**Hand-over note: visit to a planetary robotics group**

The group builds its own machines for field trials. It wants a small remote-controlled lunar rover prototype on four wheels to rehearse a whole mission on volcanic ground: ride on a mock lander, drive, film, take a soil sample and set down a small red house, an artwork, upright. They'll build two a year. Students rig it on site between runs, so whatever is deployed to drive or transmit must go back by hand, without tools.

- **Mass:** 5 kg without payload. Payload up to 1 kg, including the house, which may weigh 0.3 kg and measure 130 × 80 × 90 mm.
- **Lander bay:** 540 mm long, 350 wide, 290 high, with test instruments off. The lander grips a round lip 170 mm across under the belly and gives 28 V through an M12 plug. Launch load is 20 g in any direction.
- **Driving:** at least 10 cm/s; turns on the spot; keeps all wheels down over 60 mm stones, with 60 mm free under everything between the wheels.
- **Energy:** two hours at 22 W average from a 14.4 V supply, then recharged within five hours. Their sun stands about 15° above the horizon.
- **Radio and pictures:** antenna tip at least 600 mm above ground; live views ahead and behind.
- **Sample:** at least 25 cm³, cut 10 mm deep or more in loose soil.
- **Instruments:** on one flank, two sets of M4 holes on 32 mm squares.
- **Surroundings:** abrasive dust and spray. Sunlit faces reach 110 °C while the electronics' housing sits near 20 °C.
- **Cost:** €25,000 a rover for bought parts and shop hours, with no money for large moulds.

They have an institute workshop for machining, sheet metal, welding, plastics and electronics. Outside firms cast, forge, mould, print, extrude, coat and lay up composites for them.

---

## What the trials ask of 6 kg

Rover and full payload weigh 6 kg: 59 N, or 14.7 N a wheel. Three cases size the running gear.

- **Turning on the spot by skidding.** At friction 0.7 an evenly loaded wheel can push or drag with 10.3 N at most, so at 100 mm radius its motor needs no more than 1.03 N m.
- **A 60 mm stone.** Lifting one wheel's load over its edge takes 14.7 N × 0.092 m = 1.35 N m. With the house in front and instruments on one flank, the front wheel there carries about 18 N and needs 1.65 N m.
- **Both wheels at one end over a hollow.** The other two then carry about 29 N each, which turns each rocker with 29 × 0.17 = 5 N m.

At launch, with the test instruments off, 20 g puts about 1 kN on the lander's grip.

## Layout for a low sun and a low bay

| Question | Chosen | What loses, and why |
|---|---|---|
| Uneven ground | Two rockers, coupled so that the body takes their mean angle | A rigid frame lifts a wheel on a 60 mm stone |
| Coupling | Cross link on the floor | A bar over the roof stands where the panel folds |
| Steering | Skid | Steered wheels need four more motors and sealed joints. Even at 53 g each the motors add 0.2 kg, and the mass target leaves about 0.1 |
| Solar panel | Hinged, 103° open | Flat on the roof, 15 W × sin 15° = 3.9 W: about 15 h to recharge |
| Antenna | Mast folding forward along the flank | A fixed mast is twice the bay's height; telescopic joints take in dust |
| Body | Pocketed aluminium plate | Carbon shells save mass but need moulds, which the cost aim rules out for two a year |

The panel's face looks 13° above the horizon, within 2° of the sun's height. Both body ends are undercut at 35°, which leaves room for motors on the wheel axes, the house in front and the scoop behind.

## Wheels that keep load off the gearheads

A 22 mm brushless gearmotor gives 1.6 N m rated, 2.4 peak, at 66°/s: 0.115 m/s. Its shaft has two flats that float in a slot in the hub, so it passes only torque. The hub runs in two 6801 bearings. The wheel's mid-plane lies 0.5 mm from the middle of the pair. Skidding adds 10.3 N × 100 mm over 9 mm of bearing spacing, or 114 N each, about a tenth of their static rating.

A wheel milled from solid starts as a 3.9 kg billet. Sintered nylon gives rim, spokes and twelve 10 mm grousers in one piece without tooling. An aluminium disc spreads the screws' force.

## Rockers, free to drive and locked to launch

Stones under opposite corners tilt each rocker by asin(60/340) = 10°, so the stops allow 15°. The 5 N m goes through a keyed crank of 25 mm radius: 200 N in a rod whose ends take 2.4 kN. At launch a 3 mm pin in each side wall holds its rocker, 80 mm along the arm. About 0.9 kg × 196 m/s² × 55 mm gives 10 N m, so 125 N across the pin: 18 MPa in shear, but about 190 MPa in bending over the 4 mm from its nose. The maker must confirm the pin's yield strength.

## Panel and mast that spring out and fold by hand

The panel weighs about 0.3 kg, so lifting it takes 0.3 × 9.81 × 0.104 = 0.31 N m. Two torsion springs give 0.44 N m when stowed. A damper slows the stroke, and a leaf latch holds the end. A single spring raises the mast, which latches the same way.

Stowed, each is held by a sprung pin that a 22 N actuator withdraws. A 30° ramp pushes the pin back as a hand closes the part. Silicone pads press the panel against its pin with about 36 N. At 20 g its inertia pulls there with 0.3 × 196 × 104 / 168 = 36 N, so it only just stays seated.

Between hinges 260 mm apart, a panel at 110 °C grows 260 × 90 × 23.5 × 10⁻⁶ = 0.55 mm against the lid. The rear hinge locates it; the front one floats 0.9 mm each way.

## Scoop and house

The scoop's lip runs on a 90 mm radius about an axis 87 mm up. It starts forward under the tail, cuts lip first and ends upright before the rear camera. A 0.5 N m gearmotor gives 5.6 N at the lip. A tolerance ring slips at 0.75 N m to spare the gearhead from rocks. That is also the gearhead's peak, so a ring that slips lower must be chosen.

The house hangs on one notched bolt, which a heated shape-memory collar parts. Two bolts could part at different moments and tip it. A 4 mm pin guides it for 30 mm, about 5 mm from its estimated centre of mass. At friction 0.3 it could lock only over the last 2 × 0.3 × 5 = 3 mm.

## Pieces and how two a year are made

A solid side wall weighs 40,800 mm² × 8 mm × 2.7 g/cm³ = 0.88 kg. Two would use a third of the mass, so side walls, floor and lid are pocketed to 1.2 mm skins.

| Pieces | Material | Process |
|---|---|---|
| Side walls, floor, lid, rockers, house | 6061 | Milled; thin skins need ribs and corner radii |
| End walls, shelf, stand, antenna post | 5052 sheet | Laser, bent |
| Panel frame | 6061 | Laser, edges milled |
| Launch ring | 7075 | Turned |
| Panel hinges, latch lug, mast catch | 7075 | Milled |
| Hubs, drive housings, rocker axles | Titanium | Turned |
| House bracket, scoop arm | Titanium | Milled |
| Bucket and cheeks | Titanium sheet | Laser, bent, TIG-welded |
| Wheels | PA12 | Powder sintered |
| Motor cans | 6061 | Turned |
| Caps, camera hoods, spring arbors | Acetal | Turned |
| Mast | 6061 tube, PA6-GF30 sleeve | Sawn, bonded |
| Mast grip | PPSU | Milled, painted |
| Latches; torsion springs | Stainless spring steel | Laser; wire wound |
| Battery holders; lid spacers | PPSU | Milled; turned |

Bought: gearmotors, bearings, seals, actuators, damper, cells, solar laminate, cameras, radios and connectors.

## Leads, assembly and service

Each wheel motor's lead lies in a groove in its rocker and enters through the hollow pivot axle. Grommets line the wall holes. The panel's lead crosses along its hinge line, the mast's in a slack loop. Three boards hang under the lid, which carries their heat to a radiator film.

Floor, battery and cross link come first, then side walls, end walls and rockers. The lid closes on its plugged harness; panel, mast and instruments follow; house and wheels come last. A wheel comes off with four screws from outside. Motor caps lever out for the plugs.

## Check against the brief

| Target | Verdict |
|---|---|
| 5 kg without payload | To be tested; estimate 4.9 kg, little margin |
| 1 kg payload | Met by the drives: up to about 1.65 N m on a stone, just over the 1.6 rated but under the 2.4 peak; the flank's shelf to be load-tested |
| House limits | Size met: 114 × 66 × 78 mm. Mass about 0.27 kg, to be weighed |
| Bay | Width and height met: 327 × 260 mm with the payload plate on. The length equals the limit of 540 mm, with nothing left for tolerances. Parking the rear wheels with no grouser pointing aft saves 3 mm, to be measured |
| Lip, 28 V, M12 | Met: lip 170 mm across, M12 socket rated 30 V |
| 20 g | Missed for the mast: its 14 N preload holds it seated to an estimated 15 g, then it rattles on its pin. A thicker silicone pad must raise that preload to 24 N, a quarter above the 14 × 20 / 15 = 19 N needed, and the actuator must be tried against it. How thick the pad must be, and how high its seat, is still to be worked out. The panel has no margin: its pads must press harder too, by an amount still to be set against the actuator's 22 N. The rest to be tested |
| 10 cm/s | Met: 11.5 |
| Turning on the spot, 60 mm stones | Torque and travel suffice; grip to be tested |
| 60 mm underneath | Met on firm ground: 71 at the scoop's fork. Once the grousers have sunk, 71 − 10 = 61 is left, to be measured in loose soil, where the rims may sink too. With the scoop's axis at 85 mm instead of 87 it would be 59, a miss by 1 mm |
| Two hours at 22 W | Met with a new pack: 44 of 50 Wh. A cold or aged one may fall short: a cold pack must be warmed before the run, and a pack replaced once it gives under 44 Wh when warm, down to the converter's 12 V cut-off |
| Recharge in 5 h | About 4 h estimated; to be tested, as mast and antennas shade strips of the cells |
| Antenna 600 mm | Met: 686 |
| Views ahead and behind | Met: two cameras |
| Sample | Size met: room for about 32 cm³; filling to be tested. With the scoop's axis at 87 mm the cut is 13 mm once the grousers sink, and sweeps 820 mm² × 38 mm = 31 cm³, but it is only 3 mm on firm ground. The 10 mm asked thus needs 7 mm of sinkage, to be measured in their soil |
| House lands upright | To be tested: 80 mm drop, guided for 30 |
| Instrument holes | Met: two 32 mm squares of M4 in the payload plate |
| Restowing by hand | Met for panel and mast, but at 110 °C they burn a bare hand. So the rover comes with heat-insulating gloves, still to be tried on both latches in the sun, and a label on the rear wall, between the two latches, warns of hot surfaces. Missed for the rocker locks, which are reset inside the body, under the screwed lid: each needs a sealed reset button within a finger's reach from outside, still to be worked out. Each house drop needs a new bolt |
| Dust and spray | Seals and filtered breather; to be tested, not for immersion |
| 110 °C | Met for the mast's grip: PETG would soften near 80 °C, so it is milled from PPSU, like the battery holders, and painted, since sunlight makes PPSU brittle. It is 15 mm high and weighs 14 g; at 24 mm it would weigh 22 g and pull the mast off its seat sooner at launch. Hinge growth is taken up. Missed for the interface box (ABS) and the rod antenna (ASA), which soften near 100 °C: both need housings that stand 110 °C. The rest to be tested |
| €25,000 | Not costed: bought parts and shop hours must be added up before release; plate body, sintered wheels and catalogue drives serve it |

Also open: at full travel the wheels pass the body's fittings by about 7 mm, so a stone can jam there. Guards or more room must be worked out. Drawing the panel's pin should take 13 to 16 of the actuator's 22 N, which needs a test in dust.

Not yet in the model that follows:

- Holding up its release: the locks' outside reset, firmer seats for mast and panel, the lower-slipping ring, heatproof housings for box and rod antenna, and room or guards against stones.

design.py (build123d, millimetres) builds the pieces and their assembly, and ends with product, the parts list, where each made piece names the folder of its shop programs. Its other words: bodies: what moves as one, the first standing still; joins: how the copies of a body hold; joints: a tree, each at 0 in the pose drawn; after: joints that move first; holds_by: the pair that keeps a setting, or hand, or load; lifted: off the floor for this move; stops: copies that meet at the end of a range; loops: pins that close a linkage; rolls: how it runs on the floor; springs: their two ends; cables: drawn only; order: each copy with the way it comes from, and how far; show: about six seconds of the product at work; comes_out: pulls right out; along: threaded on before the wire is fixed; bends: pressed aside as the other moves; digs: goes into the ground; limbs: a latch, tab or flap that bends as part of its piece; carries: the load of its use; yearly: how many are made in a year; spec: the ratings, loads, sizes and flows of such a product; drives: what moves each axis; tools: tool points with their payload. Part 1 of 4:

FILE: design.py
"""Four-wheeled lunar micro rover, field-test unit, with its house payload. x is the rover's left, y its rear."""
import math
from functools import cache

from build123d import *


# ---------------------------------------------------------------- running gear
HALF_WIDTH = 157.5
AXLE_Y, AXLE_Z = 170, 100
RIM_R, RIM_T, WHEEL_W, HOOP = 90, 1.6, 46, 3.5
GROUSERS, GROUSER_T, SPOKES, SPOKE_W, SPOKE_DEEP = 12, 2, 6, 4, 5
DIAMOND, DIAMOND_PITCH = 8.4, 12
BARREL_D, BARREL_BORE, WHEEL_BOSS_D, WHEEL_WEB, CLAMP_D, CLAMP_T = 40, 35, 48, 3.5, 35, 2.5
WHEELS = {"front left": (1, -1, 0), "rear left": (1, 1, 90), "front right": (-1, -1, 0), "rear right": (-1, 1, 0)}  # side, end, how it is turned on its hub
HUB_PCD, HUB_PILOT, HUB_FLANGE_D = 24, 12, 31  # wheel face: 12 pilot, four M3 on 24
PIVOT_Z, ROCKER_X, ROCKER_T, ROCKER_W, ROCK = 165, 96, 8, 14, 15  # rockers, 15 degrees each way
ROCKER_BOSS_R, STOP_R, STOP_PIN_D = 19, 26, 6
LEAD_D, LEAD_WAY, LEAD_APART, TIES_AT = 3, 4.4, 2, (60, 105)  # a motor's lead, its groove, its place in the axle and its ties
LEAD_BEND, LEAD_SLOT = 112, (157, -12)  # along and across an arm: where the groove turns down, and where the lead comes through, clear of the body at full travel
ROCKER_LENGTH = math.hypot(AXLE_Y, PIVOT_Z - AXLE_Z)
ROCKER_DROOP = math.degrees(math.atan2(PIVOT_Z - AXLE_Z, AXLE_Y))
ROCKER_ARMS = [Rot(0, 0, angle) for angle in (-ROCKER_DROOP, 180 + ROCKER_DROOP)]
# One drive, measured outward from the rocker's outer face
DRIVE_X = ROCKER_X + ROCKER_T
DRIVE_FLANGE_D, DRIVE_PCD, DRIVE_SPIGOT, CAN_D, CAN_BORE = 44, 37, 30, 26, 23
CAN_END, MOTOR_FACE, CAN_WALL, MOTOR_PCD, MOTOR_L = -55, 11.5, 2.5, 17, 57
HUB_END, HUB_BEARINGS_AT, HUB_SEAL_AT, HUB_FACE = 17.5, (24, 33), 38, 47.5
BEARING_W, SEAL_W, WAVE_H, CLIP_T = 5, 3, 1.6, 1
HUB_BEARING, PIVOT_BEARING = (12, 21), (15, 24)  # 6801 and 6802
SHAFT_FLATS, HUB_SLOT, SCOOP_SOCKET = 4, (8.6, 4.06, 10.5), (3, 8)  # across the flats of a wheel motor's shaft, its slot in the hub, and the scoop motor's bore
MOTOR_PLUG = 6, 2.4, 4  # a motor's keyed plug: diameter, flat, and length inside and outside the motor
BEAD, BEAD_AT = 0.3, (5.8, 6.3, 6.6, 8)  # the snap bead of a motor's cap: the foot of its catch, its crest from and to, the skirt's tip
CAP_SKIRT, CAP_SLITS, CAP_SLIT, CAP_WEB, CAP_RIM = 0.9, 8, 2.5, 0.6, 1
# One rocker pivot, measured outward from the side wall's outer face
PIVOT_BEARINGS_AT, PIVOT_SPIGOT, PIVOT_PCD, AXLE_END, AXLE_TIP, AXLE_BORE = (-23, -9), 28, 38, -35, 14, 9
WALL_SEAL = 17, 22  # shaft and seat of its lip seal
CRANK_X, CRANK_T, CRANK_R, BALL_BOSS, BALL_W = 54, 8, 25, 1.5, 6  # differential linkage
CRANK_KEY, KEY_SEAT = (3, 8), 1.8  # DIN 6885 B 3 x 3 x 8, the largest that the hollow axle takes, and its depth in the axle
LINK_Y, LINK_T, LINK_Z, LINK_HUB, LINK_PIN = 70, 5.5, 130, (14, 16), (6, 30)  # the cross link, with diameter and length of its hub and of its pivot
BRIDGE_W, BRIDGE_SPAN, BRIDGE_LEG, BRIDGE_FOOT, BRIDGE_SCREW_Y = 12, 14, 4.5, 4, 25  # holds the top of that pivot
PIVOT_BUSH = 6.04, 8, 6, 12, 1  # of the cross link and the scoop: bore, outside, length, flange and its thickness
LOCK_AT, LOCK_NOSE, LOCK_HOLE = 80, 13.5, 3.2  # a launch lock: its place along the front arm, its nose, and the hole for its pin
BALL_X, BALL_Z = CRANK_X - BALL_BOSS - BALL_W / 2, PIVOT_Z - CRANK_R
ROD_END_L, ROD_L = 21, 44

BODY_X, FRONT_Y, REAR_Y = 88, -180, 200
BELLY_Z, KNEE_Z, WALL_TOP, LID_Z, UNDERCUT = 123, 181, 243, 247, 35
MID_Y, HALF_LENGTH = (FRONT_Y + REAR_Y) / 2, (REAR_Y - FRONT_Y) / 2
BELLY_HALF = HALF_LENGTH - (KNEE_Z - BELLY_Z) / math.tan(math.radians(UNDERCUT))
WALL_T, SKIN, RIB, RIM, POCKET_R, BEND_R = 8, 1.2, 1.5, 5, 3.2, 2
WALL_RIB_PITCH, WALL_RIBS_Z = 38, (160, 192)
FLOOR_T, FLOOR_HALF, FLOOR_RIBS_X, FLOOR_RIBS_Y = 6, 103, (-45.5, 0, 45.5), (0, LINK_Y)
KEEL = 6  # the ribs under the cross link's pivot and over the launch ring's screws
FOOT_SCREWS, STIFFENER, STIFFENER_RUN, STIFFENER_SCREW = [(x, s) for x in (-6, 6) for s in (21, 34)], (22, 4), (5, 97), 91  # across and down the undercuts
FLOOR_SCREWS_Y, FLOOR_DOWELS_Y = [MID_Y + d for d in (-80, -24, 42, 80)], [MID_Y + d for d in (-66, 66)]
END_SCREWS_Z, END_SCREWS_SLOPE, END_SCREWS_X, END_SCREW_Y = (200, 234), (22, 80), (-60, 0, 60), 99
EDGE_X = BODY_X - WALL_T / 2
LID_T, LID_GAP, LID_RIB_DEEP, LID_BOSS_DEEP, SPACER_D, SPACER_FLANGE = 2, 2, 5, 8, 4.8, 7
SKIRT_X, SKIRT_Y, GASKET_T = BODY_X - WALL_T - 3.5, HALF_LENGTH - 4, 3
RADIATOR_X, RADIATOR_T, VENT_AT = (-44, 78), 0.15, (MID_Y + 2 * WALL_RIB_PITCH, WALL_RIBS_Z[1])
VENT_D, VENT_PITCH, VENT_L, VENT_BORE, VENT_HEAD = 12, 1.5, 7, 9, (17, 6)  # the M12 x 1.5 breather that lets the body's air out during the launch
LID_SCREWS = [(s * EDGE_X, MID_Y + d) for s in (1, -1) for d in (-168, -58, 58, 168)]
LID_DOWELS, DOWEL_L, DOWEL_OUT = [(EDGE_X, MID_Y + d) for d in (-95, 95)], 10, 4
TIE_MOUNTS = [(MID_Y + d, 176) for d in (-95, 95)]  # in both side walls, for the slack of the lid's leads
RING_PCD, RING_D, RING_BORE, RING_FLANGE, RING_H, RING_SCREW_AT, PLUNGER_STROKE = 156, 166, 149, 2.5, 7, 30, 2  # launch ring and separation switch
GROMMET, SMALL_GROMMET = (8, 5, 12, 1.8), (5, 3, 8, 1.5)  # neck, bore, flange and its thickness
GROMMET_D, SMALL_GROMMET_D = GROMMET[0] + 0.1, SMALL_GROMMET[0] + 0.1
FLANK_GROMMET, COAX_GROMMET, LID_GROMMET = (31, 214), (143, 203), (-70, -20)
CABLE_BUSH = 3.4, 5, 3.5, 7.5, 0.8  # bore, outside, length, flange and its thickness
CAMERA_Z, LENS_D, HOOD_D, HOOD_L = 228, 10, 24, 8
CAMERA_SCREW_X, HOOD_COUNTERBORE, HOOD_SINK = 8.5, 4.5, 3  # two M2 midway in the hood's wall, and their counterbores' diameter and depth
PANEL_SOCKETS = {"lander": (-32, 212, 12), "safety": (-58, 212, 8)}  # on the rear wall: x, z and thread, unlike so that neither takes the other's plug
FILM, BLANKET_Z, BLANKET_RETURN, BLANKET_X, BLANKET_HOLE = 0.4, (182.5, 186, 193, 203, 213, 223, 234, 243, 247), 18, 88.1, HOOD_D + 1
PACK_Y, PACK_W, PACK_L, PACK_T, PACK_PLAY = -51.5, 75.4, 72, 19.6, 0.3  # four 18650 cells with protection board, heater and wrap
PACK_RISE, HOLDER_SCREW_Y, HOLDER_EAR = 12, 29.5, 4
PACK_PADS = [(0, PACK_Y + d) for d in (-12.5, 0, 12.5)]  # silicone bumpers on the floor, squeezed 0.5, press the pack up into its holders
BOARD_W, BOARD_L, BOARD_T, BOARD_X, BOARD_HOLES = 96, 90, 1.6, -12, [(a * 42, b * 39) for a in (1, -1) for b in (1, -1)]
BOARDS_Y = {"computer": -105, "power": 0, "motor": 105}
RADIO_X, RADIOS_Y, RADIO_SCREW_Y, RADIO_T = 56, (-105, 105), 21, 8
SOCKETS = {  # each board's keyed sockets, from its middle
    "computer": {"front camera": (0, -38), "radio 1": (28, -38), "panel switch": (-28, -38), "radio 2": (41, -14), "mast switch": (41, 2), "payload": (41, 19),
                 "power link": (-20, 38), "motor link": (4, 38), "rear camera": (22, 38)},
    "power": {"computer link": (-20, -38), "battery": (8, -38), "house release": (28, -38), "solar": (-41, -20), "lander": (-41, 16), "panel puller": (41, -20),
              "mast puller": (41, 18), "motor rail": (-26, 38), "safety": (-8, 38), "separation": (10, 38), "right lock": (22, 38), "left lock": (31, 38)},
    "motor": {"front right": (-28.5, -38), "rear right": (-9.5, -38), "rear left": (9.5, -38), "front left": (28.5, -38), "scoop": (26, 38), "supply": (-26, 38), "link": (-6, 38)},
}

# ---------------------------------------------------------------- solar panel, measured from its hinge: u toward the free edge, w toward its back
HINGE_X, HINGE_Z, PANEL_OPEN, HINGES_Y = -84, 255, 103, (-130, 130)
PANEL_HALF, PANEL_U0, PANEL_U1, PANEL_BACK, PANEL_T, CELLS_T = 196, 17, 191, 2.5, 3, 1
PANEL_FACE = PANEL_BACK - PANEL_T - CELLS_T
CELL_FIELDS, CELL_SEAM = (2, 5), (1.2, 0.2)  # the laminate's fields of cells, and the width and depth of the seams between them
PIN_D, BUSH_D, KNUCKLE_R, HINGE_HALF, HINGE_LUG, HINGE_PLATE = 3, 4.5, 5, 30, 5, 2
HINGE_BUSH = 3.04, BUSH_D, 5, 7.5, 0.75  # bore, outside, length, flange and its thickness; only the rear hinge has flanges, the front one floats on sleeves as the panel warms
HINGE_FLOOR, PLUMB = LID_Z + HINGE_PLATE - HINGE_Z, 270 - PANEL_OPEN  # the way in the panel that points down when it is open
LEAF_HALF, LEAF_WINDOW, LEAF_EDGE, LEAF_END, LEAF_KNUCKLE, HEEL_R = 24.1, 18, 14, 36, 4.2, 7.7
HINGE_SCREWS, HINGE_DOWELS, LEAF_SCREWS = [(12, -18), (12, 18)], [(12, -25.5), (12, 25.5)], [(28, y) for y in (-16, 0, 16)]
# Stowed, panel and mast are sprung against their pullers' pins by silicone snubbers, with about 36 and 14 N
SNUBBER_D, SNUBBER_H, SNUBBER_X, CORNER_PRESS, MAST_PRESS = 8, 3, 84, 0.7, 1  # so far the panel's corners and the mast are drawn into them
BUMPERS, BUMPER_D, BUMPER_H = [(175, -181), (175, 181)], 14, HINGE_Z + PANEL_FACE - LID_Z - SNUBBER_H + CORNER_PRESS
LUG_U, LUG_Y, LUG_T, LUG_HOLE_W, LATCH_HOLE = BODY_X + 0.8 - HINGE_X, -MID_Y, 2.5, -20, 4.5
PIN_DROP = (LATCH_HOLE - PIN_D) / 2  # a puller's pin bears on the lower edge of its hole
RAMP_ANGLE, RAMP_LAND, RAMP_FROM = 30, 0.3, 3  # what pushes a sprung pin back as its tongue comes down; it starts so far past the hole's middle
LUG_SCREWS = [(164, LUG_Y - 4), (164, LUG_Y + 4)]
SMALL_PIN_D, PRESS, SLIP, LEAD_IN = 2.5, 0.02, 0.03, 0.4  # holes for dowel pins are reamed so much under size, or over; the chamfer of seats
WIRE = 1.4  # both torsion springs
PANEL_COIL_R, PANEL_COIL_PITCH, PANEL_LEGS, PANEL_PRELOAD = -HINGE_FLOOR - WIRE / 2, 2.3, (14, 15), 40
LEG_LEAN = math.degrees(math.asin(-HINGE_FLOOR / math.hypot(LEAF_EDGE, PANEL_BACK)) - math.atan2(PANEL_BACK, LEAF_EDGE))
PANEL_COIL_ANGLE = 12 * 360 + 180 - PANEL_OPEN + LEG_LEAN
PANEL_ARBOR_D, SPOOL_FLANGE = 8, (11, 2.6)
PULLER_L, PULLER_STROKE, PANEL_SWITCH, MAGNET_D, MAGNET_H, MAGNET_SEAT = 26, 6.3, (-54, -52.5), 4, 3, 4.2
PULLER_WASHER = 1.6  # sets the panel's pin back from the stowed mast
PANEL_MAGNET = (PANEL_SWITCH[0] - HINGE_X, PANEL_SWITCH[1] - MID_Y)
TERMINAL_AT, TERMINAL = (108, -172), (14, 10, 4)
# The tail, the damper and the latch behind the rear hinge
TAIL_Y, TAIL_T, TAIL_R, TAIL_FOOT, TAIL_SCREWS = PANEL_HALF + 1, 3, 22, (19, 45, 182), [(25, 188), (39, 188)]
DAMPER_D, DAMPER_L, DAMPER_TANG, DAMPER_SLOT, DAMPER_SCREWS = 10, 21.5, (5, 3), (7.1, 3.1), [(14, 179), (29, 179)]
DAMPER_POST = TAIL_Y - DAMPER_L - 0.4
LATCH_T, LATCH_PLAY, LATCH_PRESS = 0.3, 0.3, 7.5  # both latch strips: thickness, play at the catch, and the angle by which a finger frees them
LATCH_Z, LATCH_ROOT, LATCH_W, LATCH_Y, LATCH_END = -20, 20, 10, TAIL_Y + TAIL_T / 2, 36
LATCH_SCREWS = [(24.5, LATCH_Y), (32, LATCH_Y)]

# ---------------------------------------------------------------- mast, measured from its hinge
MAST_X, MAST_Y, MAST_Z, MAST_OPEN, MAST_OFFSET = 99, 193, 228, 92, 3
ROOT_X, ROOT_STEP, ROOT_WIDE = 95, 23, 11  # the hinge lies against the wall, 7 clear of the rear wheel; above the wheel the root steps out to the tube
MAST_SHIFT = MAST_X - ROOT_X
ROOT_HALF, ROOT_SLOT, ROOT_TOP, ROOT_REAR, ROOT_FRONT, TUBE_FROM = 6, 4.1, 60, 12.5, -13, 36
MAST_BUSH = 3.04, BUSH_D, 3, 7.5, 0.75  # bore, outside, length, flange and its thickness
TUBE_D, TUBE_WALL, COLLAR_AT, COLLAR_D, COLLAR_L, SLEEVE_D, SLEEVE_TO, WHIP_D, MAST_TIP = 10, 1, 178, 14.5, 10, 13, 320, 9, 458
MAST_LUG_AT, MAST_LUG_H, MAST_LUG_W = 359, 15, 18
CATCH_L, CATCH_HOLE_AT, CATCH_DEEP = 8, 9, 5  # under the collar: its length, its hole ahead of the tube's axis, and the rise of its ramp
TOOTH_R, MAST_LATCH_Y, MAST_LATCH_ROOT, MAST_LATCH_FOOT, MAST_LATCH_SCREWS = 18.6, 16.6, -18.5, -26, [(-3.8, -22), (3.8, -22)]
MAST_COIL_R, MAST_COIL_PITCH, MAST_LEGS, MAST_PRELOAD, MAST_LEG_LEAN = 10, 1.5, (15, 15), 22, 15
MAST_ARBOR_L = 2 * (ROOT_HALF + MAST_BUSH[4] - MAST_BUSH[2]) - 0.3  # between the bushes
MAST_COIL_ANGLE = 4 * 360 + 180 - MAST_OPEN + MAST_LEG_LEAN
CLEVIS_FLOOR, CLEVIS_BACK, CLEVIS_GAP, CLEVIS_FACE, CLEVIS_SCREWS = -MAST_COIL_R - WIRE / 2, BODY_X - ROOT_X, 6.9, 9.3, [(-24, -19), (-1, -19)]
CLEVIS_DOWEL, MAST_PIN_L = (-30.5, -19), 24  # the hinge's pin is the clevis's second dowel
COAX_AT, COAX_WAY = 29, CABLE_BUSH[1]  # where the coaxial lead enters the root
SPRING_PIN = tuple(Vector(MAST_COIL_R + (WIRE + SMALL_PIN_D) / 2, 12).rotate(Axis.Z, MAST_LEG_LEAN))[:2]
SPIGOT_L, MAST_MAGNET, MAST_REST_Y = 20, (-5, 26.5), -88
MAST_REST_Z = MAST_Z + MAST_OFFSET - SLEEVE_D / 2 + MAST_PRESS - SNUBBER_H
MAST_SWITCH = (MAST_Y - MAST_MAGNET[1], MAST_Z + MAST_MAGNET[0])
PULLERS = {"panel": (MID_Y + LUG_Y, HINGE_Z + LUG_HOLE_W - PIN_DROP), "mast": (MAST_Y - COLLAR_AT + CATCH_L / 2, MAST_Z + MAST_OFFSET - CATCH_HOLE_AT - PIN_DROP)}

# ---------------------------------------------------------------- scoop, measured from its hinge
# It is stowed forward under the tail, cuts lip first on its way back, and ends upright in view of the rear camera
SCOOP_Y, SCOOP_Z, SCOOP_SWING, SCOOP_STOP_AT = 236, 87, 220, 60
FORK_HALF, FORK_SLOT, FORK_THROAT, FORK_R, FORK_FOOT = 13.5, 5.2, 39, 16, (8, 46)
ARM_T, SCOOP_STOP_R, SCOOP_CAN_PCD, SCOOP_MOTOR_FACE, SCOOP_MOTOR_PCD, SCOOP_CAN_END, SCOOP_COUPLING = 8, 11.5, 25, 29.5, 13, 95, 20
SCOOP_MOTOR_L, SCOOP_CAN_D, CLUTCH_D, CLUTCH_W = 51, 19.6, 7.5, 7
SCOOP_LEAD_AT, SCOOP_LEAD_WAY, SCOOP_LEAD_X = 84, 90 + UNDERCUT, 19  # the lead leaves the can sideways, runs back along it, and up the fork square to the undercut
SCOOP_TIES_AT, LEAD_CLIP_AT = (35, 49), 47  # along the can, and up the fork
CLIP_BAND, CLIP_SCREW, CLIP_END = (10, 1.2), 9.5, 14.5  # the P-clip's band, and its screw and its end from the lead
BUCKET_REACH, BUCKET_RAKE = 90, 38  # the lip goes 13 deep once the grousers have sunk, and cuts about one bucketful; the heel stays above the ground
BUCKET_HALF, BUCKET_L, BUCKET_H, BUCKET_ROOF, BUCKET_T, BUCKET_BEND, BUCKET_SCREWS = 19, 38, 34, 28, 1, 1.5, (12, 24)
LIP_L, LIP_LAND, LIP_ANGLE = 3, 0.2, 25

# ---------------------------------------------------------------- house
HOUSE_Y, HOUSE_Z, HOUSE_HALF_X, HOUSE_HALF_Y, EAVE_Z, RIDGE_Z, OVERHANG, TRIM = -237, 80, 54, 30, 43, 78, 3, 1
WINDOW_X, WINDOW_Z, WINDOW, GABLE_WINDOW, DOOR, FRAME = 28.5, 30, (19, 18), (32, 18), (24, 40), 2
SEAT_Y, SEAT_Z, GUIDE_Y, GUIDE_D, GUIDE_L, COLUMN_Z = 14, 58, -7, 4, 34, 28  # one M4 bolt and, ahead of it, one guide pin in a column near the centre of mass
BRACKET_HALF, BRACKET_DECK, BRACKET_TOP, BRACKET_NOSE = 11, 12, 37, -11
BRACKET_AT = (0, HOUSE_Y + SEAT_Y, HOUSE_Z + SEAT_Z)
FRONT_GROMMET = (26, 20)  # across and down the undercut, for the release's lead
COWL_COLUMNS = [(-52, 0.2), (-49, 0.75), (-38, 0.95), (-26, 1.05), (-13, 1), (13, 1), (26, 1.05), (38, 1), (49, 0.8), (52, 0.2)]  # x, and how full the foil stands
CAN_RAISED = Vector(0, -ROCKER_LENGTH, 0).rotate(Axis.X, ROCKER_DROOP - ROCK) + Vector(0, 0, PIVOT_Z) - Vector(BRACKET_AT)  # a front motor's axis at full travel, from the bracket
COWL_RELIEF, COWL_RELIEF_FROM, COWL_RELIEF_DEEP = CAN_D + 2 * CAP_RIM + 6, 54, 10  # the foil's rear corners are cut back round the motors' caps there

# ---------------------------------------------------------------- test gear on the left flank
GEAR_T, SHELF_Z, SHELF_Y, SHELF_SCREWS_Y = 2, 205, (-62, 82), (-47, 29, 67)
PLATE_SCREWS, SHELF_BUSH_AT, CANISTER_SOCKET = [(y, 217) for y in (-15, 20.5, 56)], (106, FLANK_GROMMET[0] + 1.5), (8, 10)
PLATE_X, PLATE_T, PLATE_Y, PLATE_Z, PLATE_HOLES_Y, PLATE_HOLES_Z = 165, 4, (-44, 98), (160, 236), (-31, 1, 40, 72), (216, 184)  # it hangs 7.5 outside the rear wheel
CANISTER_AT, CANISTER_RISE, CANISTER_SCREW, PLUG_AT, WHIP_ON_STAND, STAND_NUTS = (138, -13, 234), 40, 12, (0, 23.5, 68), (-24, -15), [(116, -52), (148, -52)]
ROD_ANTENNA_AT, ROD_LEAN, BOX_AT, BOX_SIZE, BOX_SCREW_Y = (122, 40), 12, (145, 38), (22, 42, 40), 14
HELIX_AT, HELIX_D, HELIX_H, HELIX_SCREW_X = (131, -150, 255), 36, 60, 10
POST_X, POST_Y, POST_HEAD_Y, POST_SCREWS_Y = 109, (-104, -72), (-135, -101), (-97, -79)  # the post leans forward, 7 clear of the front wheel at full travel

CLEAR = {2: 2.4, 2.5: 2.9, 3: 3.4, 4: 4.5, 6: 6.6}  # ISO 273 clearance holes
X, Y, Z = Vector(1, 0, 0), Vector(0, 1, 0), Vector(0, 0, 1)
UP, DOWN = (Align.CENTER, Align.CENTER, Align.MIN), (Align.CENTER, Align.CENTER, Align.MAX)


# ================================================================ sketches and features that pieces share
def polar(r, degrees):
    return r * math.cos(math.radians(degrees)), r * math.sin(math.radians(degrees))


def circle_of(pcd, count, start=45):
    return [polar(pcd / 2, start + 360 * k / count) for k in range(count)]


def tangent(point, r, side):
    """Where a line from the point touches the circle r about the origin."""
    return polar(r, math.degrees(math.atan2(point[1], point[0]) + side * math.acos(r / math.hypot(*point[:2]))))


def facing(at, out, along=None):
    """A place whose z points out of the work, as a screw's does."""
    return Plane(at, x_dir=along, z_dir=out).location


def flank(side, x, y, z):
    """A place on the left (1) or right (-1) side: z outward, y up."""
    return facing((side * x, y, z), side * X, side * Y)


def slope(run, out=0):
    """A point of an end wall's undercut, from its knee: inward and up."""
    c, s = polar(1, UNDERCUT)
    return run * c - out * s, -run * s - out * c


def on_slope(end, x, run, out):
    """A place on the front (-1) or rear (1) undercut, z outward."""
    inward, up = slope(run, out)
    return facing((x, MID_Y + end * (HALF_LENGTH - inward), KNEE_Z + up), (0, -end * slope(0, 1)[0], slope(0, 1)[1]), X)


def holes(places, d, depth):
    """Holes that go in from each place, against its z."""
    with Locations(*places):
        Cylinder(d / 2, depth, align=DOWN, mode=Mode.SUBTRACT)


def seats(places, d, depth):
    """Holes with a lead-in chamfer."""
    holes(places, d, depth)
    with Locations(*places):
        Cone(d / 2, d / 2 + LEAD_IN, LEAD_IN, align=DOWN, mode=Mode.SUBTRACT)


def countersunk(places):
    """Holes for ISO 10642 M3."""
    with Locations(*places):
        CounterSinkHole(CLEAR[3] / 2, HEADS["ISO10642"][3][0] / 2, counter_sink_angle=90)


def outline(corners):
    """A sketch from corners (x, y) or (x, y, radius)."""
    with BuildSketch(mode=Mode.PRIVATE) as sketch:
        points = [c[:2] for c in corners]
        turning = sum(a[0] * b[1] - a[1] * b[0] for a, b in zip(points, points[1:] + points[:1]))
        Polygon(*(points if turning > 0 else points[::-1]), align=None)
        for x, y, radius in (c for c in corners if len(c) == 3):
            fillet(sketch.vertices().sort_by_distance((x, y, 0))[0], radius)
    return sketch.sketch


def half_section(corners):
    """A turned piece's section from corners (diameter, z) or (diameter, z, chamfer)."""
    points = []
    for before, corner, after in zip([corners[-1], *corners], corners, [*corners[1:], corners[0]]):
        here = Vector(corner[0] / 2, 0, corner[1])
        points += [here + (Vector(n[0] / 2, 0, n[1]) - here).normalized() * corner[2] for n in (before, after)] if len(corner) == 3 else [here]
    return Face(Wire.make_polygon(points))


def bent_strip(path, t, r):
    """The section of a sheet along its middle line, with the inside radius r at each bend."""
    points = [Vector(*p) for p in path]
    ways = [(b - a).normalized() for a, b in zip(points, points[1:])]
    sides = []
    for side in (1, -1):
        sides.append([])
        for point, a, b in zip(points, [ways[0], *ways], [*ways, ways[-1]]):
            corner = point + Z.cross(a + b) * (side * t / 2 / (1 + a.dot(b)))
            turn = side * a.cross(b).Z
            sides[-1].append((corner.X, corner.Y) if abs(turn) < 1e-9 else (corner.X, corner.Y, r if turn > 0 else r + t))
    return outline(sides[0] + sides[1][::-1])


def pockets(sketch, r, least=60):
    """The sketch's fields with the radius that the cutter leaves in their corners."""
    cores = [core for field in sketch.faces() if field.area > least for core in field.outer_wire().offset_2d(-r).wires()]
    return [Face(core.offset_2d(r)) for core in cores]


def ribs(across, along, width=RIB, reach=1000):
    """Takes a grid of ribs out of the open sketch."""
    with Locations(*[(x, 0) for x in across]):
        Rectangle(width, reach, mode=Mode.SUBTRACT)
    with Locations(*[(0, y) for y in along]):
        Rectangle(reach, width, mode=Mode.SUBTRACT)


def pads(points, r):
    """Takes round pads out of the open sketch."""
    with Locations(*points):
        Circle(r, mode=Mode.SUBTRACT)


def block(x, y, z, mode=Mode.ADD):
    """A box between the given limits."""
    with Locations((min(x), min(y), min(z))):
        Box(abs(x[1] - x[0]), abs(y[1] - y[0]), abs(z[1] - z[0]), align=Align.MIN, mode=mode)


def turned(corners):
    with BuildPart() as piece:
        revolve(half_section(corners), Axis.Z)
    return piece.part


def ring(bore, outside, width, edge=0.2):
    return turned([(bore, 0, edge), (outside, 0, edge), (outside, width, edge), (bore, width, edge)])


# ================================================================ body
def side_wall(left):
    """Origin: on the outer face, at the rocker's axis."""
    face = Plane((0, 0, -PIVOT_Z), x_dir=Y, z_dir=X)
    at = lambda points: [face.location * Pos(p) for p in points]
    gear = [(y, WALL_RIBS_Z[1]) for y in (*SHELF_SCREWS_Y, *POST_SCREWS_Y)] + [(MAST_Y + y, MAST_Z + z) for y, z in CLEVIS_SCREWS]
    clevis_dowels = [(MAST_Y + y, MAST_Z + z) for y, z in (CLEVIS_DOWEL, (0, 0))]
    shape = [(FRONT_Y, WALL_TOP), (FRONT_Y, KNEE_Z, BEND_R), (MID_Y - BELLY_HALF, BELLY_Z, BEND_R), (MID_Y + BELLY_HALF, BELLY_Z, BEND_R), (REAR_Y, KNEE_Z, BEND_R), (REAR_Y, WALL_TOP)]
    with BuildSketch() as fields:
        add(outline([corner[:2] for corner in shape]))
        offset(amount=-RIM)
        ribs([MID_Y + k * WALL_RIB_PITCH for k in range(-4, 5)], WALL_RIBS_Z)
        with Locations((0, BELLY_Z)):
            Rectangle(2 * HALF_LENGTH, 2 * FLOOR_T + 2, mode=Mode.SUBTRACT)
            Rectangle(2 * MID_Y + RIB, 2 * STOP_R, mode=Mode.SUBTRACT)
        pads([(0, PIVOT_Z)], PIVOT_PCD / 2 + 4.5)
        pads([LOCK], 7.5)
        if left:
            pads(gear + clevis_dowels, 4.5)
            with Locations((REAR_Y, MAST_Z + CLEVIS_SCREWS[0][1])):
                Rectangle(WALL_RIB_PITCH, 10, align=(Align.MAX, Align.CENTER), mode=Mode.SUBTRACT)
            with Locations(MAST_SWITCH):
                Rectangle(15, 12, align=(Align.CENTER, Align.MAX), mode=Mode.SUBTRACT)
            with Locations(PULLERS["mast"]):
                Rectangle(PULLERS["mast"][0] - MID_Y, 15, align=(Align.MAX, Align.CENTER), mode=Mode.SUBTRACT)
            pads([*PULLERS.values(), MAST_SWITCH], 7.5)
        else:
            pads([VENT_AT], VENT_D / 2 + 3)
    with BuildPart() as wall:
        with BuildSketch(face):
            add(outline(shape))
        extrude(amount=-WALL_T)
        with BuildSketch(face.offset(-WALL_T)):
            add(pockets(fields.sketch, POCKET_R))
        extrude(amount=WALL_T - SKIN, mode=Mode.SUBTRACT)
        inside, step = [facing((-WALL_T, 0, 0), -X)], PIVOT_BEARINGS_AT[1] + BEARING_W
        seats(inside, PIVOT_SPIGOT, WALL_T + step)
        seats([facing((step, 0, 0), -X)], WALL_SEAL[1], -step - 1)
        holes(inside, WALL_SEAL[0] + 1, WALL_T)
        holes(at([(y, PIVOT_Z + z) for y, z in circle_of(PIVOT_PCD, 4)]), 3, WALL_T)
        holes(at([(0, PIVOT_Z - STOP_R)]), STOP_PIN_D - PRESS, WALL_T)
        holes(at([LOCK]), 6, WALL_T)
        holes(at([(y, BELLY_Z + FLOOR_T / 2) for y in FLOOR_SCREWS_Y]), CLEAR[3], WALL_T)
        holes(at([(y, BELLY_Z + FLOOR_T / 2) for y in FLOOR_DOWELS_Y]), PIN_D - PRESS, WALL_T)
        edges = end_screws(EDGE_X, 0) + [Pos(x, y, WALL_TOP) for x, y in LID_SCREWS if x > 0]
        holes([Pos(-BODY_X, 0, -PIVOT_Z) * p * Pos(0, 0, 1) for p in edges], 3, RIM + 3.5)
        if left:
            holes(at(gear), 3, WALL_T)
            holes(at(PULLERS.values()), 6, WALL_T)
            holes(at([MAST_SWITCH]), 5, WALL_T)
            holes(at([FLANK_GROMMET]), GROMMET_D, WALL_T)
            holes(at([COAX_GROMMET]), SMALL_GROMMET_D, WALL_T)
            holes(at(clevis_dowels), PIN_D - PRESS, WALL_T)
            holes([(x - BODY_X, y, WALL_TOP - PIVOT_Z) for x, y in LID_DOWELS], PIN_D - PRESS, WALL_T)
        else:
            holes(at([VENT_AT]), VENT_D, WALL_T)
            mirror(about=Plane.YZ, mode=Mode.REPLACE)
    return wall.part


def end_screws(x, out, ends=(-1, 1)):
    """The screws that hold the end walls to one side wall's edge."""
    return [place for end in ends for place in [*[facing((x, MID_Y + end * (HALF_LENGTH + out), z), end * Y, X) for z in END_SCREWS_Z], *[on_slope(end, x, run, out) for run in END_SCREWS_SLOPE]]]


def belly_screws(end):
    return [facing((x, MID_Y + end * END_SCREW_Y, BELLY_Z - SKIN), -Z, X) for x in END_SCREWS_X]


def make_left_wall():
    return side_wall(True)


def make_right_wall():
    return side_wall(False)


def end_wall_place(end):
    return Pos(0, MID_Y + end * HALF_LENGTH, KNEE_Z) * Rot(0, 0, 90 + 90 * end)


def end_wall(end):
    """Origin: the middle of the knee, on the inner face; y points into the body."""
    here = end_wall_place(end).inverse()
    outer = lambda points: [here * facing((x, MID_Y + end * (HALF_LENGTH + SKIN), z), end * Y, X) for x, z in points]
    half, belly = SKIN / 2, BELLY_Z - KNEE_Z
    path = [(-half, WALL_TOP - KNEE_Z), (-half, -half * math.tan(math.radians(45 - UNDERCUT / 2))),
            (HALF_LENGTH - BELLY_HALF - half * math.tan(math.radians(UNDERCUT / 2)), belly - half), (HALF_LENGTH - END_SCREW_Y + 5, belly - half)]
    with BuildPart() as wall:
        with BuildSketch(Plane.YZ):
            add(bent_strip(path, SKIN, BEND_R))
        extrude(amount=BODY_X, both=True)
        feet = [on_slope(end, x, run, SKIN) for x, run in (*FOOT_SCREWS, (0, STIFFENER_SCREW))]
        holes([here * p for p in end_screws(EDGE_X, SKIN, [end]) + end_screws(-EDGE_X, SKIN, [end]) + belly_screws(end) + feet], CLEAR[3], 2 * SKIN)
        holes(outer([(0, CAMERA_Z)]), LENS_D + 0.5, SKIN)
        holes(outer([(s * CAMERA_SCREW_X, CAMERA_Z) for s in (1, -1)]), CLEAR[2], SKIN)
        if end > 0:
            for x, z, d in PANEL_SOCKETS.values():
                holes(outer([(x, z)]), d + 0.3, SKIN)
        holes([here * on_slope(end, *(REAR_GROMMET if end > 0 else FRONT_GROMMET), SKIN)], SMALL_GROMMET_D, 2 * SKIN)
    return wall.part


def make_front_wall():
    return end_wall(-1)


def make_rear_wall():
    return end_wall(1)


def make_wall_stiffener():
    """Carries the moment of the scoop or the house to both folds of an end wall. Origin: at the knee; y down the undercut, z inward."""
    width, thickness = STIFFENER
    with BuildPart() as stiffener:
        with BuildSketch():
            add(outline([(s * half, run, 2) for s in (1, -1) for half, run in [(width / 2, STIFFENER_RUN[0]), (width / 2, 45), (6, STIFFENER_RUN[1])][::s]]))
            pads(FOOT_SCREWS, CLEAR[3] / 2)
            pads([(0, STIFFENER_SCREW)], 1.5)
        extrude(amount=thickness)
    return stiffener.part


def make_floor():
    """Origin: on the underside, below the rockers' axis."""
    half = BODY_X - WALL_T
    with BuildSketch() as fields:
        with Locations((0, MID_Y)):
            Rectangle(2 * (half - RIM - 1), 2 * (END_SCREW_Y - 4))
        ribs(FLOOR_RIBS_X, FLOOR_RIBS_Y)
        Rectangle(KEEL, 2 * FLOOR_HALF, align=(Align.CENTER, Align.MIN), mode=Mode.SUBTRACT)
        with Locations(*{(0, y) for x, y in RING_SCREWS}):
            Rectangle(2 * half, KEEL, mode=Mode.SUBTRACT)
        pads(RING_SCREWS + HOLDER_SCREWS + PACK_PADS, 4.5)
        pads([(0, 0), (0, LINK_Y)], 9)
        pads(BRIDGE_SCREWS, BRIDGE_W / 2)
    with BuildPart() as floor:
        block((-half, half), (MID_Y - FLOOR_HALF, MID_Y + FLOOR_HALF), (0, FLOOR_T))
        with BuildSketch(Plane.XY.offset(SKIN)):
            add(pockets(fields.sketch, POCKET_R))
        extrude(amount=FLOOR_T, mode=Mode.SUBTRACT)
        tapped = RING_SCREWS + HOLDER_SCREWS + [(x, MID_Y + end * END_SCREW_Y) for end in (-1, 1) for x in END_SCREWS_X]
        holes([(*p, FLOOR_T) for p in tapped], 3, FLOOR_T)
        holes([(*p, FLOOR_T) for p in BRIDGE_SCREWS], 4, FLOOR_T)
        holes([(0, LINK_Y, FLOOR_T)], LINK_PIN[0] - PRESS, FLOOR_T)
        holes([(0, 0, FLOOR_T)], 6, FLOOR_T)
        holes([flank(s, half, y, FLOOR_T / 2) for s in (1, -1) for y in FLOOR_SCREWS_Y], 3, RIM + 2)
        holes([flank(s, half, y, FLOOR_T / 2) for s in (1, -1) for y in FLOOR_DOWELS_Y], PIN_D + SLIP, RIM + 2)
    return floor.part


def make_lid():
    """The radiator. Origin: on its top, above the rockers' axis."""
    with BuildSketch() as fields:
        with Locations((0, MID_Y)):
            Rectangle(2 * (SKIRT_X - RIB), 2 * (SKIRT_Y - RIB))
        ribs({x for x, y in BOARD_SCREWS} | {BOARD_X}, {y for x, y in BOARD_SCREWS} | {*BOARDS_Y.values(), REAR_Y - 28})
        pads(BOARD_SCREWS, 3.5)
        pads(LID_HINGE_SCREWS + LID_DAMPER_SCREWS + [PANEL_SWITCH], 6.5)
        pads(LID_HINGE_DOWELS, 4.5)
        with Locations(*[(RADIO_X, y) for y in RADIOS_Y]):
            SlotCenterToCenter(2 * RADIO_SCREW_Y, 12, rotation=90, mode=Mode.SUBTRACT)
    with BuildPart() as lid:
        block((-BODY_X, BODY_X), (FRONT_Y - SKIN, REAR_Y + SKIN), (-LID_T, 0))
        block((-SKIRT_X, SKIRT_X), (MID_Y - SKIRT_Y, MID_Y + SKIRT_Y), (-LID_RIB_DEEP, 0))  # the gasket lies round this skirt
        with BuildSketch(Plane.XY.offset(-SKIN)):
            add(pockets(fields.sketch, POCKET_R))
        extrude(amount=-LID_RIB_DEEP, mode=Mode.SUBTRACT)
        with BuildSketch(Plane.XY.offset(-LID_RIB_DEEP)):
            with Locations(*BOARD_SCREWS):
                Circle(3.5)
            with Locations(*[(RADIO_X, y) for y in RADIOS_Y]):
                SlotCenterToCenter(2 * RADIO_SCREW_Y, 12, rotation=90)  # heat sinks of the radios
        extrude(amount=LID_RIB_DEEP - LID_BOSS_DEEP)
        holes([facing((*p, -LID_BOSS_DEEP), -Z) for p in BOARD_SCREWS + RADIO_SCREWS], 3, 6.2)
        holes(LID_SCREWS, SPACER_D, LID_T)
        holes(LID_DOWELS, PIN_D + SLIP, LID_T)
        holes(LID_HINGE_SCREWS + LID_DAMPER_SCREWS, 3, LID_RIB_DEEP)
        holes(LID_HINGE_DOWELS, PIN_D - PRESS, LID_RIB_DEEP)
        holes([PANEL_SWITCH], 5, LID_RIB_DEEP)
        holes([LID_GROMMET], SMALL_GROMMET_D, SKIN)
    return lid.part


def make_lid_gasket():
    """Silicone sponge, stuck to the lid and drawn at its free thickness; the spacers let it be squeezed by a third. Origin: that of the lid"""
    with BuildPart() as gasket:
        with BuildSketch(Plane.XY.offset(-LID_T)):
            with Locations((0, MID_Y)):
                Rectangle(2 * BODY_X, 2 * (HALF_LENGTH + SKIN))
                RectangleRounded(2 * SKIRT_X + 1, 2 * SKIRT_Y + 1, 1, mode=Mode.SUBTRACT)
            with Locations(*[(math.copysign(BODY_X, x), y) for x, y in LID_SCREWS]):
                SlotCenterToCenter(WALL_T, SPACER_FLANGE, mode=Mode.SUBTRACT)
            pads(LID_DOWELS, PIN_D / 2)
        extrude(amount=-GASKET_T)
    return gasket.part


def make_lid_spacer():
    return turned([(3.2, 0), (SPACER_FLANGE, 0, 0.2), (SPACER_FLANGE, LID_GAP), (SPACER_D - 0.1, LID_GAP), (SPACER_D - 0.1, LID_GAP + LID_T - 0.2, 0.3), (3.2, LID_GAP + LID_T - 0.2)])


def make_launch_ring():
    """The lander's clamp grips its lip; its screws stand close to the side walls"""
    lip, recess = RING_D + 4, RING_D - 3.6
    with BuildPart() as piece:
        revolve(half_section([(RING_BORE, 0, 0.3), (RING_D, 0, 0.3), (RING_D, RING_H - 3), (lip, RING_H - 2), (lip, RING_H, 0.3), (recess, RING_H, 0.3), (recess, RING_FLANGE), (RING_BORE, RING_FLANGE, 0.3)]), Axis.Z)
        holes([(*p, RING_FLANGE) for p in RING_SCREWS], CLEAR[3], RING_FLANGE)
    return piece.part


def make_camera_hood():
    with BuildPart() as hood:
        revolve(half_section([(LENS_D + 0.3, 0, 0.3), (HOOD_D, 0), (HOOD_D, HOOD_L, 0.3), (LENS_D + 1.4, HOOD_L), (LENS_D + 0.3, HOOD_L - 1)]), Axis.Z)
        screws = [(s * CAMERA_SCREW_X, 0, HOOD_L) for s in (1, -1)]
        holes(screws, CLEAR[2], HOOD_L)
        holes(screws, HOOD_COUNTERBORE, HOOD_SINK)
    return hood.part


def crease(i, j):
    """How far the foil stands off its backing at a node of its creases, 0 to 1."""
    return (3 * i + 5 * j * j + 2 * i * j + i * i) % 7 / 6


def blanket_line(row, grow, reach=BLANKET_RETURN):
    """One level of the front blanket, from its right return to its left; top and bottom are taped flat."""
    taped = row < 2 or row > len(BLANKET_Z) - 3
    front = [(BLANKET_X + grow) * (k - 6) / 6 for k in range(13)]
    flare = BLANKET_X + grow + reach * math.tan(math.radians(3.5))
    level = [(-flare, reach), *[(x, -grow - (0 if taped else 2.5 + 3 * crease(k, row))) for k, x in enumerate(front)], (flare, reach)]
    return [(x, y, BLANKET_Z[row] - CAMERA_Z) for x, y in level]


def make_front_blanket():
    """Origin: on the front wall, at the camera."""
    with BuildPart() as blanket:
        loft([Face(Wire.make_polygon(blanket_line(row, FILM) + blanket_line(row, 0)[::-1])) for row in range(len(BLANKET_Z))], ruled=True)
        holes([facing((0, -BLANKET_RETURN, 0), -Y)], BLANKET_HOLE, BLANKET_RETURN + 2)  # for the camera's hood
    return blanket.part


def cowl_line(column, grow):
    """One section of the foil over the house's bracket, from its front hem to its open back; the middle lies flat on the bracket."""
    x, rise = COWL_COLUMNS[column]
    dent = lambda j: 0 if abs(x) < 20 else 3 * crease(column, j)
    shape = [(-8.5, 0), (-7.5 + dent(0), 13 - dent(1)), (4, 18 - dent(2)), (19, 20 - dent(3)), (41, 20 - dent(4))]
    return [(x + math.copysign(0.6 * grow, x), y - 0.7 * grow * (y < 0), BRACKET_TOP - 20 + z * rise + grow * (z > 0) * (0.6 if y < 0 else 1)) for y, z in shape]


def cowl_room(past):
    """The sections of the room under that foil, carried on past its hem and its back."""
    lines = [cowl_line(column, 0) for column in range(len(COWL_COLUMNS))]
    hem = lines[0][0][2] - past
    return [[(x, line[0][1] - past / 10, hem), *line, (x, y + past, z), (x, y + 6 * past, hem)] for line in lines for x, y, z in line[-1:]]


def make_bracket_blanket():
    """Origin: that of the house's bracket."""
    lines = [cowl_line(column, FILM) for column in range(len(COWL_COLUMNS))]
    with BuildPart() as cowl:
        loft([Face(Wire.make_polygon([*line, (*line[-1][:2], line[0][2])])) for line in lines], ruled=True)
        loft([Face(Wire.make_polygon(section)) for section in cowl_room(1)], ruled=True, mode=Mode.SUBTRACT)
        holes([facing(CAN_RAISED + s * COWL_RELIEF_FROM * X, s * X) for s in (1, -1)], COWL_RELIEF, COWL_RELIEF_DEEP)
    return cowl.part


def make_battery_holder():
    """Caps one end of the pack, is pushed against it before its screws are tightened, and insulates it from the floor. Origin: on the floor, between its screws."""
    back, middle, half, ear = PACK_L / 2 - HOLDER_SCREW_Y, PACK_RISE, PACK_W / 2 + 2, FLOOR_RIBS_X[2] + 4.5
    side = [(ear, 0), (ear, HOLDER_EAR), (half, HOLDER_EAR, 2.2), (half, 2 * middle, 10)]
    with BuildPart() as holder:
        with BuildSketch(Plane.XZ.offset(5)):
            add(outline(side + [(-x, *rest) for x, *rest in side[::-1]]))
            with Locations((0, middle)):
                RectangleRounded(50, 10, 4.2, mode=Mode.SUBTRACT)  # for the leads
        extrude(amount=-5 - back - 2)
        with BuildSketch(Plane.XZ.offset(5)):
            with Locations((0, middle)):
                SlotOverall(PACK_W + 2 * PACK_PLAY, PACK_T + 2 * PACK_PLAY)
        extrude(amount=-5 - back, mode=Mode.SUBTRACT)
        holes([(s * FLOOR_RIBS_X[2], 0, HOLDER_EAR) for s in (1, -1)], CLEAR[3], HOLDER_EAR)
    return holder.part


def make_board():
    with BuildPart() as board:
        with BuildSketch():
            RectangleRounded(BOARD_W, BOARD_L, 3)
            pads(BOARD_HOLES, 1.6)
        extrude(amount=BOARD_T)
    return board.part


make_computer_board = make_power_board = make_motor_board = make_board


# ================================================================ rockers and their linkage
def on_arm(end, run, across=0):
    """A point of a rocker's front (-1) or rear (1) arm, from the pivot: along it, and square to it upward."""
    c, s = polar(1, ROCKER_DROOP)
    return Vector(end * (run * c + across * s), across * c - run * s)

def make_rocker():
    """Origin: the pivot, on the inner face; z outward."""
    ends = [(s * AXLE_Y, AXLE_Z - PIVOT_Z) for s in (1, -1)]
    slack = math.degrees(0.3 / STOP_R)
    with BuildPart() as rocker:
        with BuildSketch() as shape:
            with Locations(*ROCKER_ARMS):
                Rectangle(ROCKER_LENGTH, ROCKER_W, align=(Align.MIN, Align.CENTER))
            add(outline([(-30, -12), (-12, -STOP_R - 7), (12, -STOP_R - 7), (30, -12)]))
            Circle(ROCKER_BOSS_R)
            with Locations(*ends):
                Circle(DRIVE_FLANGE_D / 2)
            for end in ENDS:
                axle, start = on_arm(end, ROCKER_LENGTH), on_arm(end, LEAD_BEND, -ROCKER_W / 2)
                add(outline([tuple(p)[:2] for p in (on_arm(end, LEAD_BEND), start, axle + tangent(tuple(start - axle), DRIVE_FLANGE_D / 2, end), axle)]))  # gusset
            fillet(shape.vertices().filter_by(lambda v: Vector(v).length < ROCKER_LENGTH - 15), 8)
            SlotArc(Edge.make_circle(STOP_R, start_angle=270 - ROCK + slack, end_angle=270 + ROCK - slack), STOP_PIN_D + 0.6, mode=Mode.SUBTRACT)  # hard stops
            for end in ENDS:
                way_in, bend = on_arm(end, *LEAD_SLOT), on_arm(end, LEAD_BEND)
                SlotCenterPoint(way_in + (bend - way_in).normalized() * 7.5, way_in, LEAD_WAY, mode=Mode.SUBTRACT)  # the motor's lead comes through here
        extrude(amount=ROCKER_T)
        with BuildSketch(Plane.XY.offset(ROCKER_T)):
            for end in ENDS:
                SlotArc(Wire.make_polygon([on_arm(end, 28), on_arm(end, LEAD_BEND), on_arm(end, *LEAD_SLOT)], close=False), LEAD_WAY)
        extrude(amount=-LEAD_WAY, mode=Mode.SUBTRACT)
        top = lambda points: [(x, y, ROCKER_T) for x, y in points]
        holes(top([(0, 0)]), PIVOT_BEARING[0], ROCKER_T)
        seats(top(ends), DRIVE_SPIGOT, ROCKER_T)
        holes([on_arm(end, LOCK_AT) + Z * (ROCKER_T - LEAD_WAY) for end in ENDS], LOCK_HOLE, ROCKER_T)  # in both arms, so that it fits either side
        holes(top(circle_of(HUB_PCD, 4) + [(x + u, y + v) for x, y in ends for u, v in circle_of(DRIVE_PCD, 4)]), CLEAR[3], ROCKER_T)
    return rocker.part


def make_rocker_axle():
    """Origin: in the side wall's outer face; z outward."""
    d, face, shoulder, groove = PIVOT_BEARING[0], ROCKER_X - BODY_X, PIVOT_BEARINGS_AT[1] + BEARING_W, PIVOT_BEARINGS_AT[0]
    with BuildPart() as axle:
        revolve(half_section([(AXLE_BORE, AXLE_END, 0.8), (d - 0.03, AXLE_END, 0.5), (d - 0.03, groove - 1.1), (14.3, groove - 1.1), (14.3, groove), (d, groove), (d, shoulder), (WALL_SEAL[0], shoulder, 0.3),
                              (WALL_SEAL[0], face - 5), (HUB_FLANGE_D, face - 5, 0.3), (HUB_FLANGE_D, face, 0.3), (d - 0.04, face), (d - 0.04, AXLE_TIP, 0.5), (AXLE_BORE, AXLE_TIP, 1)]), Axis.Z)  # DIN 471 groove
        holes([(*p, face) for p in circle_of(HUB_PCD, 4)], 3, 5)
        with BuildSketch(Plane.YZ.offset(d / 2 - KEY_SEAT)):
            with Locations((0, AXLE_END)):
                SlotCenterToCenter(2 * CRANK_KEY[1], CRANK_KEY[0], rotation=90)  # keyway
        extrude(amount=KEY_SEAT, mode=Mode.SUBTRACT)
    return axle.part


def make_pivot_housing():
    """Origin: in the side wall's outer face; z outward."""
    seat, mouth, lip = PIVOT_BEARING[1], PIVOT_BEARINGS_AT[1] + BEARING_W, PIVOT_BEARINGS_AT[0]
    with BuildPart() as housing:
        revolve(half_section([(22.6, lip - 1.5), (PIVOT_SPIGOT, lip - 1.5, 0.5), (PIVOT_SPIGOT, -WALL_T - 3), (PIVOT_PCD + 7, -WALL_T - 3, 0.3), (PIVOT_PCD + 7, -WALL_T, 0.3),
                              (PIVOT_SPIGOT - 0.04, -WALL_T), (PIVOT_SPIGOT - 0.04, mouth - 0.1, 0.5), (seat, mouth - 0.1, 0.3), (seat, lip), (22.6, lip)]), Axis.Z)
        holes([(*p, -WALL_T) for p in circle_of(PIVOT_PCD, 4)], CLEAR[3], 3)
    return housing.part


def make_pivot_spacer():
    return ring(21.6, PIVOT_BEARING[1] - 0.1, PIVOT_BEARINGS_AT[1] - PIVOT_BEARINGS_AT[0] - BEARING_W)


def crank_blank():
    """The crank before its keyway is broached. Origin: the axle, on the inner face; z outward."""
    hub, tip = 13, 5
    with BuildPart() as crank:
        with BuildSketch():
            add(outline([polar(hub, 180 + 19), (-tip * 0.95, -CRANK_R - tip * 0.32), (tip * 0.95, -CRANK_R - tip * 0.32), polar(hub, -19)]))
            Circle(hub)
            with Locations((0, -CRANK_R)):
                Circle(tip + 0.02)
        extrude(amount=CRANK_T)
        with Locations((0, -CRANK_R)):
            Cylinder(2.6, BALL_BOSS, align=DOWN)
        seats([(0, 0, CRANK_T)], PIVOT_BEARING[0], CRANK_T)
        holes([(0, -CRANK_R, CRANK_T)], 3, CRANK_T + BALL_BOSS)
        holes([facing((hub, 0, CRANK_T / 2), X)], 3, hub)  # the set screw bears on the key
    return crank.part


def make_crank():
    with BuildPart() as crank:
        add(crank_blank())
        block((0, KEYWAY_TOP), (-CRANK_KEY[0] / 2, CRANK_KEY[0] / 2), (0, CRANK_T), Mode.SUBTRACT)
    return crank.part


def make_cross_link():
    ends = [(s * BALL_X, 0) for s in (1, -1)]
    with BuildPart() as link:
        with BuildSketch():
            add(outline([(-BALL_X - 5, -4.6, 4.2), (0, -10, 20), (BALL_X + 5, -4.6, 4.2), (BALL_X + 5, 4.6, 4.2), (0, 10, 20), (-BALL_X - 5, 4.6, 4.2)]))
        extrude(amount=LINK_T)
        with Locations(*[(*p, LINK_T) for p in ends]):
            Cylinder(2.6, BALL_BOSS, align=UP)
        Cylinder(LINK_HUB[0] / 2, LINK_HUB[1], align=UP)
        seats([FLIP, Pos(0, 0, LINK_HUB[1])], PIVOT_BUSH[1], LINK_HUB[1])
        holes([(*p, LINK_T + BALL_BOSS) for p in ends], 3, LINK_T + BALL_BOSS)
    return link.part


def make_link_bridge():
    """Puts the cross link's pivot in double shear. Origin: on the floor, at the pivot."""
    under, top, leg, toe = LINK_HUB[1] + 2 * PIVOT_BUSH[4] + 0.2, LINK_PIN[1] - FLOOR_T, BRIDGE_SPAN + BRIDGE_LEG, BRIDGE_SCREW_Y + 5
    side = [(BRIDGE_SPAN, under, POCKET_R), (BRIDGE_SPAN, 0), (toe, 0), (toe, BRIDGE_FOOT), (leg, BRIDGE_FOOT, 2.2), (leg, top, 6)]
    with BuildPart() as bridge:
        with BuildSketch(Plane.YZ):
            add(outline(side + [(-y, *rest) for y, *rest in side[::-1]]))
        extrude(amount=BRIDGE_W / 2, both=True)
        holes([(0, 0, top)], LINK_PIN[0] + SLIP, top)
        holes([(0, s * BRIDGE_SCREW_Y, BRIDGE_FOOT) for s in ENDS], CLEAR[4], BRIDGE_FOOT)
    return bridge.part


# ================================================================ wheels and their drives
def make_wheel():
    """Origin: on the axis, in the inner face; z outward."""
    face = DRIVE_X + HUB_FACE - (HALF_WIDTH - WHEEL_W)
    rows = [(u, v) for u in (-1, 0, 1) for v in (-1, 0, 1)] + [(u, v) for u in (-0.5, 0.5) for v in (-0.5, 0.5)]
    with BuildPart() as wheel:
        revolve(half_section([(2 * RIM_R, 0), (2 * RIM_R, WHEEL_W), (2 * (RIM_R - HOOP), WHEEL_W), (2 * (RIM_R - HOOP), WHEEL_W - HOOP + 1), (2 * (RIM_R - RIM_T), WHEEL_W - HOOP - 1),
                              (2 * (RIM_R - RIM_T), HOOP + 1), (2 * (RIM_R - HOOP), HOOP - 1), (2 * (RIM_R - HOOP), 0)]), Axis.Z)
        with Locations(*[Rot(0, 0, 360 * (k + 0.5) / GROUSERS + math.degrees(u * DIAMOND_PITCH / RIM_R)) * Pos(RIM_R - 1, 0, WHEEL_W / 2 + v * DIAMOND_PITCH) for k in range(GROUSERS) for u, v in rows]):
            Box(6, DIAMOND / math.sqrt(2), DIAMOND / math.sqrt(2), rotation=(45, 0, 0), mode=Mode.SUBTRACT)
        with PolarLocations(RIM_R - 1, GROUSERS):
            Box(AXLE_Z - RIM_R + 1, GROUSER_T, WHEEL_W, align=(Align.MIN, Align.CENTER, Align.MIN))
        revolve(half_section([(BARREL_BORE, 0, 0.5), (BARREL_D, 0), (BARREL_D, face - 3), (WHEEL_BOSS_D, face + 1), (WHEEL_BOSS_D, face + WHEEL_WEB), (HUB_PILOT + 0.2, face + WHEEL_WEB),
                              (HUB_PILOT + 0.2, face, 0.5), (BARREL_BORE, face)]), Axis.Z)
        for z, start, root in ((WHEEL_W - SPOKE_DEEP, 0, HUB_PCD / 2), (0, 180 / SPOKES, BARREL_D / 2 - 1)):  # the inner spokes stand half a pitch on
            with Locations((0, 0, z)):
                with PolarLocations(root, SPOKES, start):
                    Box(RIM_R - 1 - root, SPOKE_W, SPOKE_DEEP, align=(Align.MIN, Align.CENTER, Align.MIN))
        holes([(0, 0, WHEEL_W)], CLAMP_D + 1, WHEEL_W - face - WHEEL_WEB)
        holes([(*p, WHEEL_W) for p in circle_of(HUB_PCD, 4)], CLEAR[3], WHEEL_W - face)
    return wheel.part


def make_wheel_clamp():
    """Spreads the screws' force over the nylon."""
    with BuildPart() as clamp:
        add(ring(HUB_PILOT + 0.2, CLAMP_D, CLAMP_T))
        countersunk([(*p, CLAMP_T) for p in circle_of(HUB_PCD, 4)])
    return clamp.part


def make_drive_housing():
    """Origin: on the rocker's outer face; z outward. Its collar and the wheel's barrel make a labyrinth"""
    seat, nose = HUB_BEARING[1], HUB_SEAL_AT + SEAL_W + 1
    groove = HUB_BEARINGS_AT[0] - WAVE_H
    with BuildPart() as housing:
        revolve(half_section([(CAN_D, -3, 0.4), (DRIVE_SPIGOT - 0.04, -3, 0.4), (DRIVE_SPIGOT - 0.04, 0), (DRIVE_FLANGE_D, 0, 0.3), (DRIVE_FLANGE_D, 6, 0.3), (BARREL_BORE - 1.6, 6), (BARREL_BORE - 1.6, 11, 0.3),
                              (29, 11), (29, 22.5, 0.5), (25, 22.5), (25, nose, 0.5), (14.6, nose), (14.6, nose - 1), (19, nose - 1), (19, HUB_SEAL_AT, 0.3), (seat, HUB_SEAL_AT),
                              (seat, groove), (22, groove), (22, groove - 1.1), (seat, groove - 1.1), (seat, 16.2, 0.3), (CAN_D, 16.2)]), Axis.Z)  # DIN 472 groove
        holes([facing((*p, 0), -Z) for p in circle_of(DRIVE_PCD, 4)], 3, 6)
    return housing.part
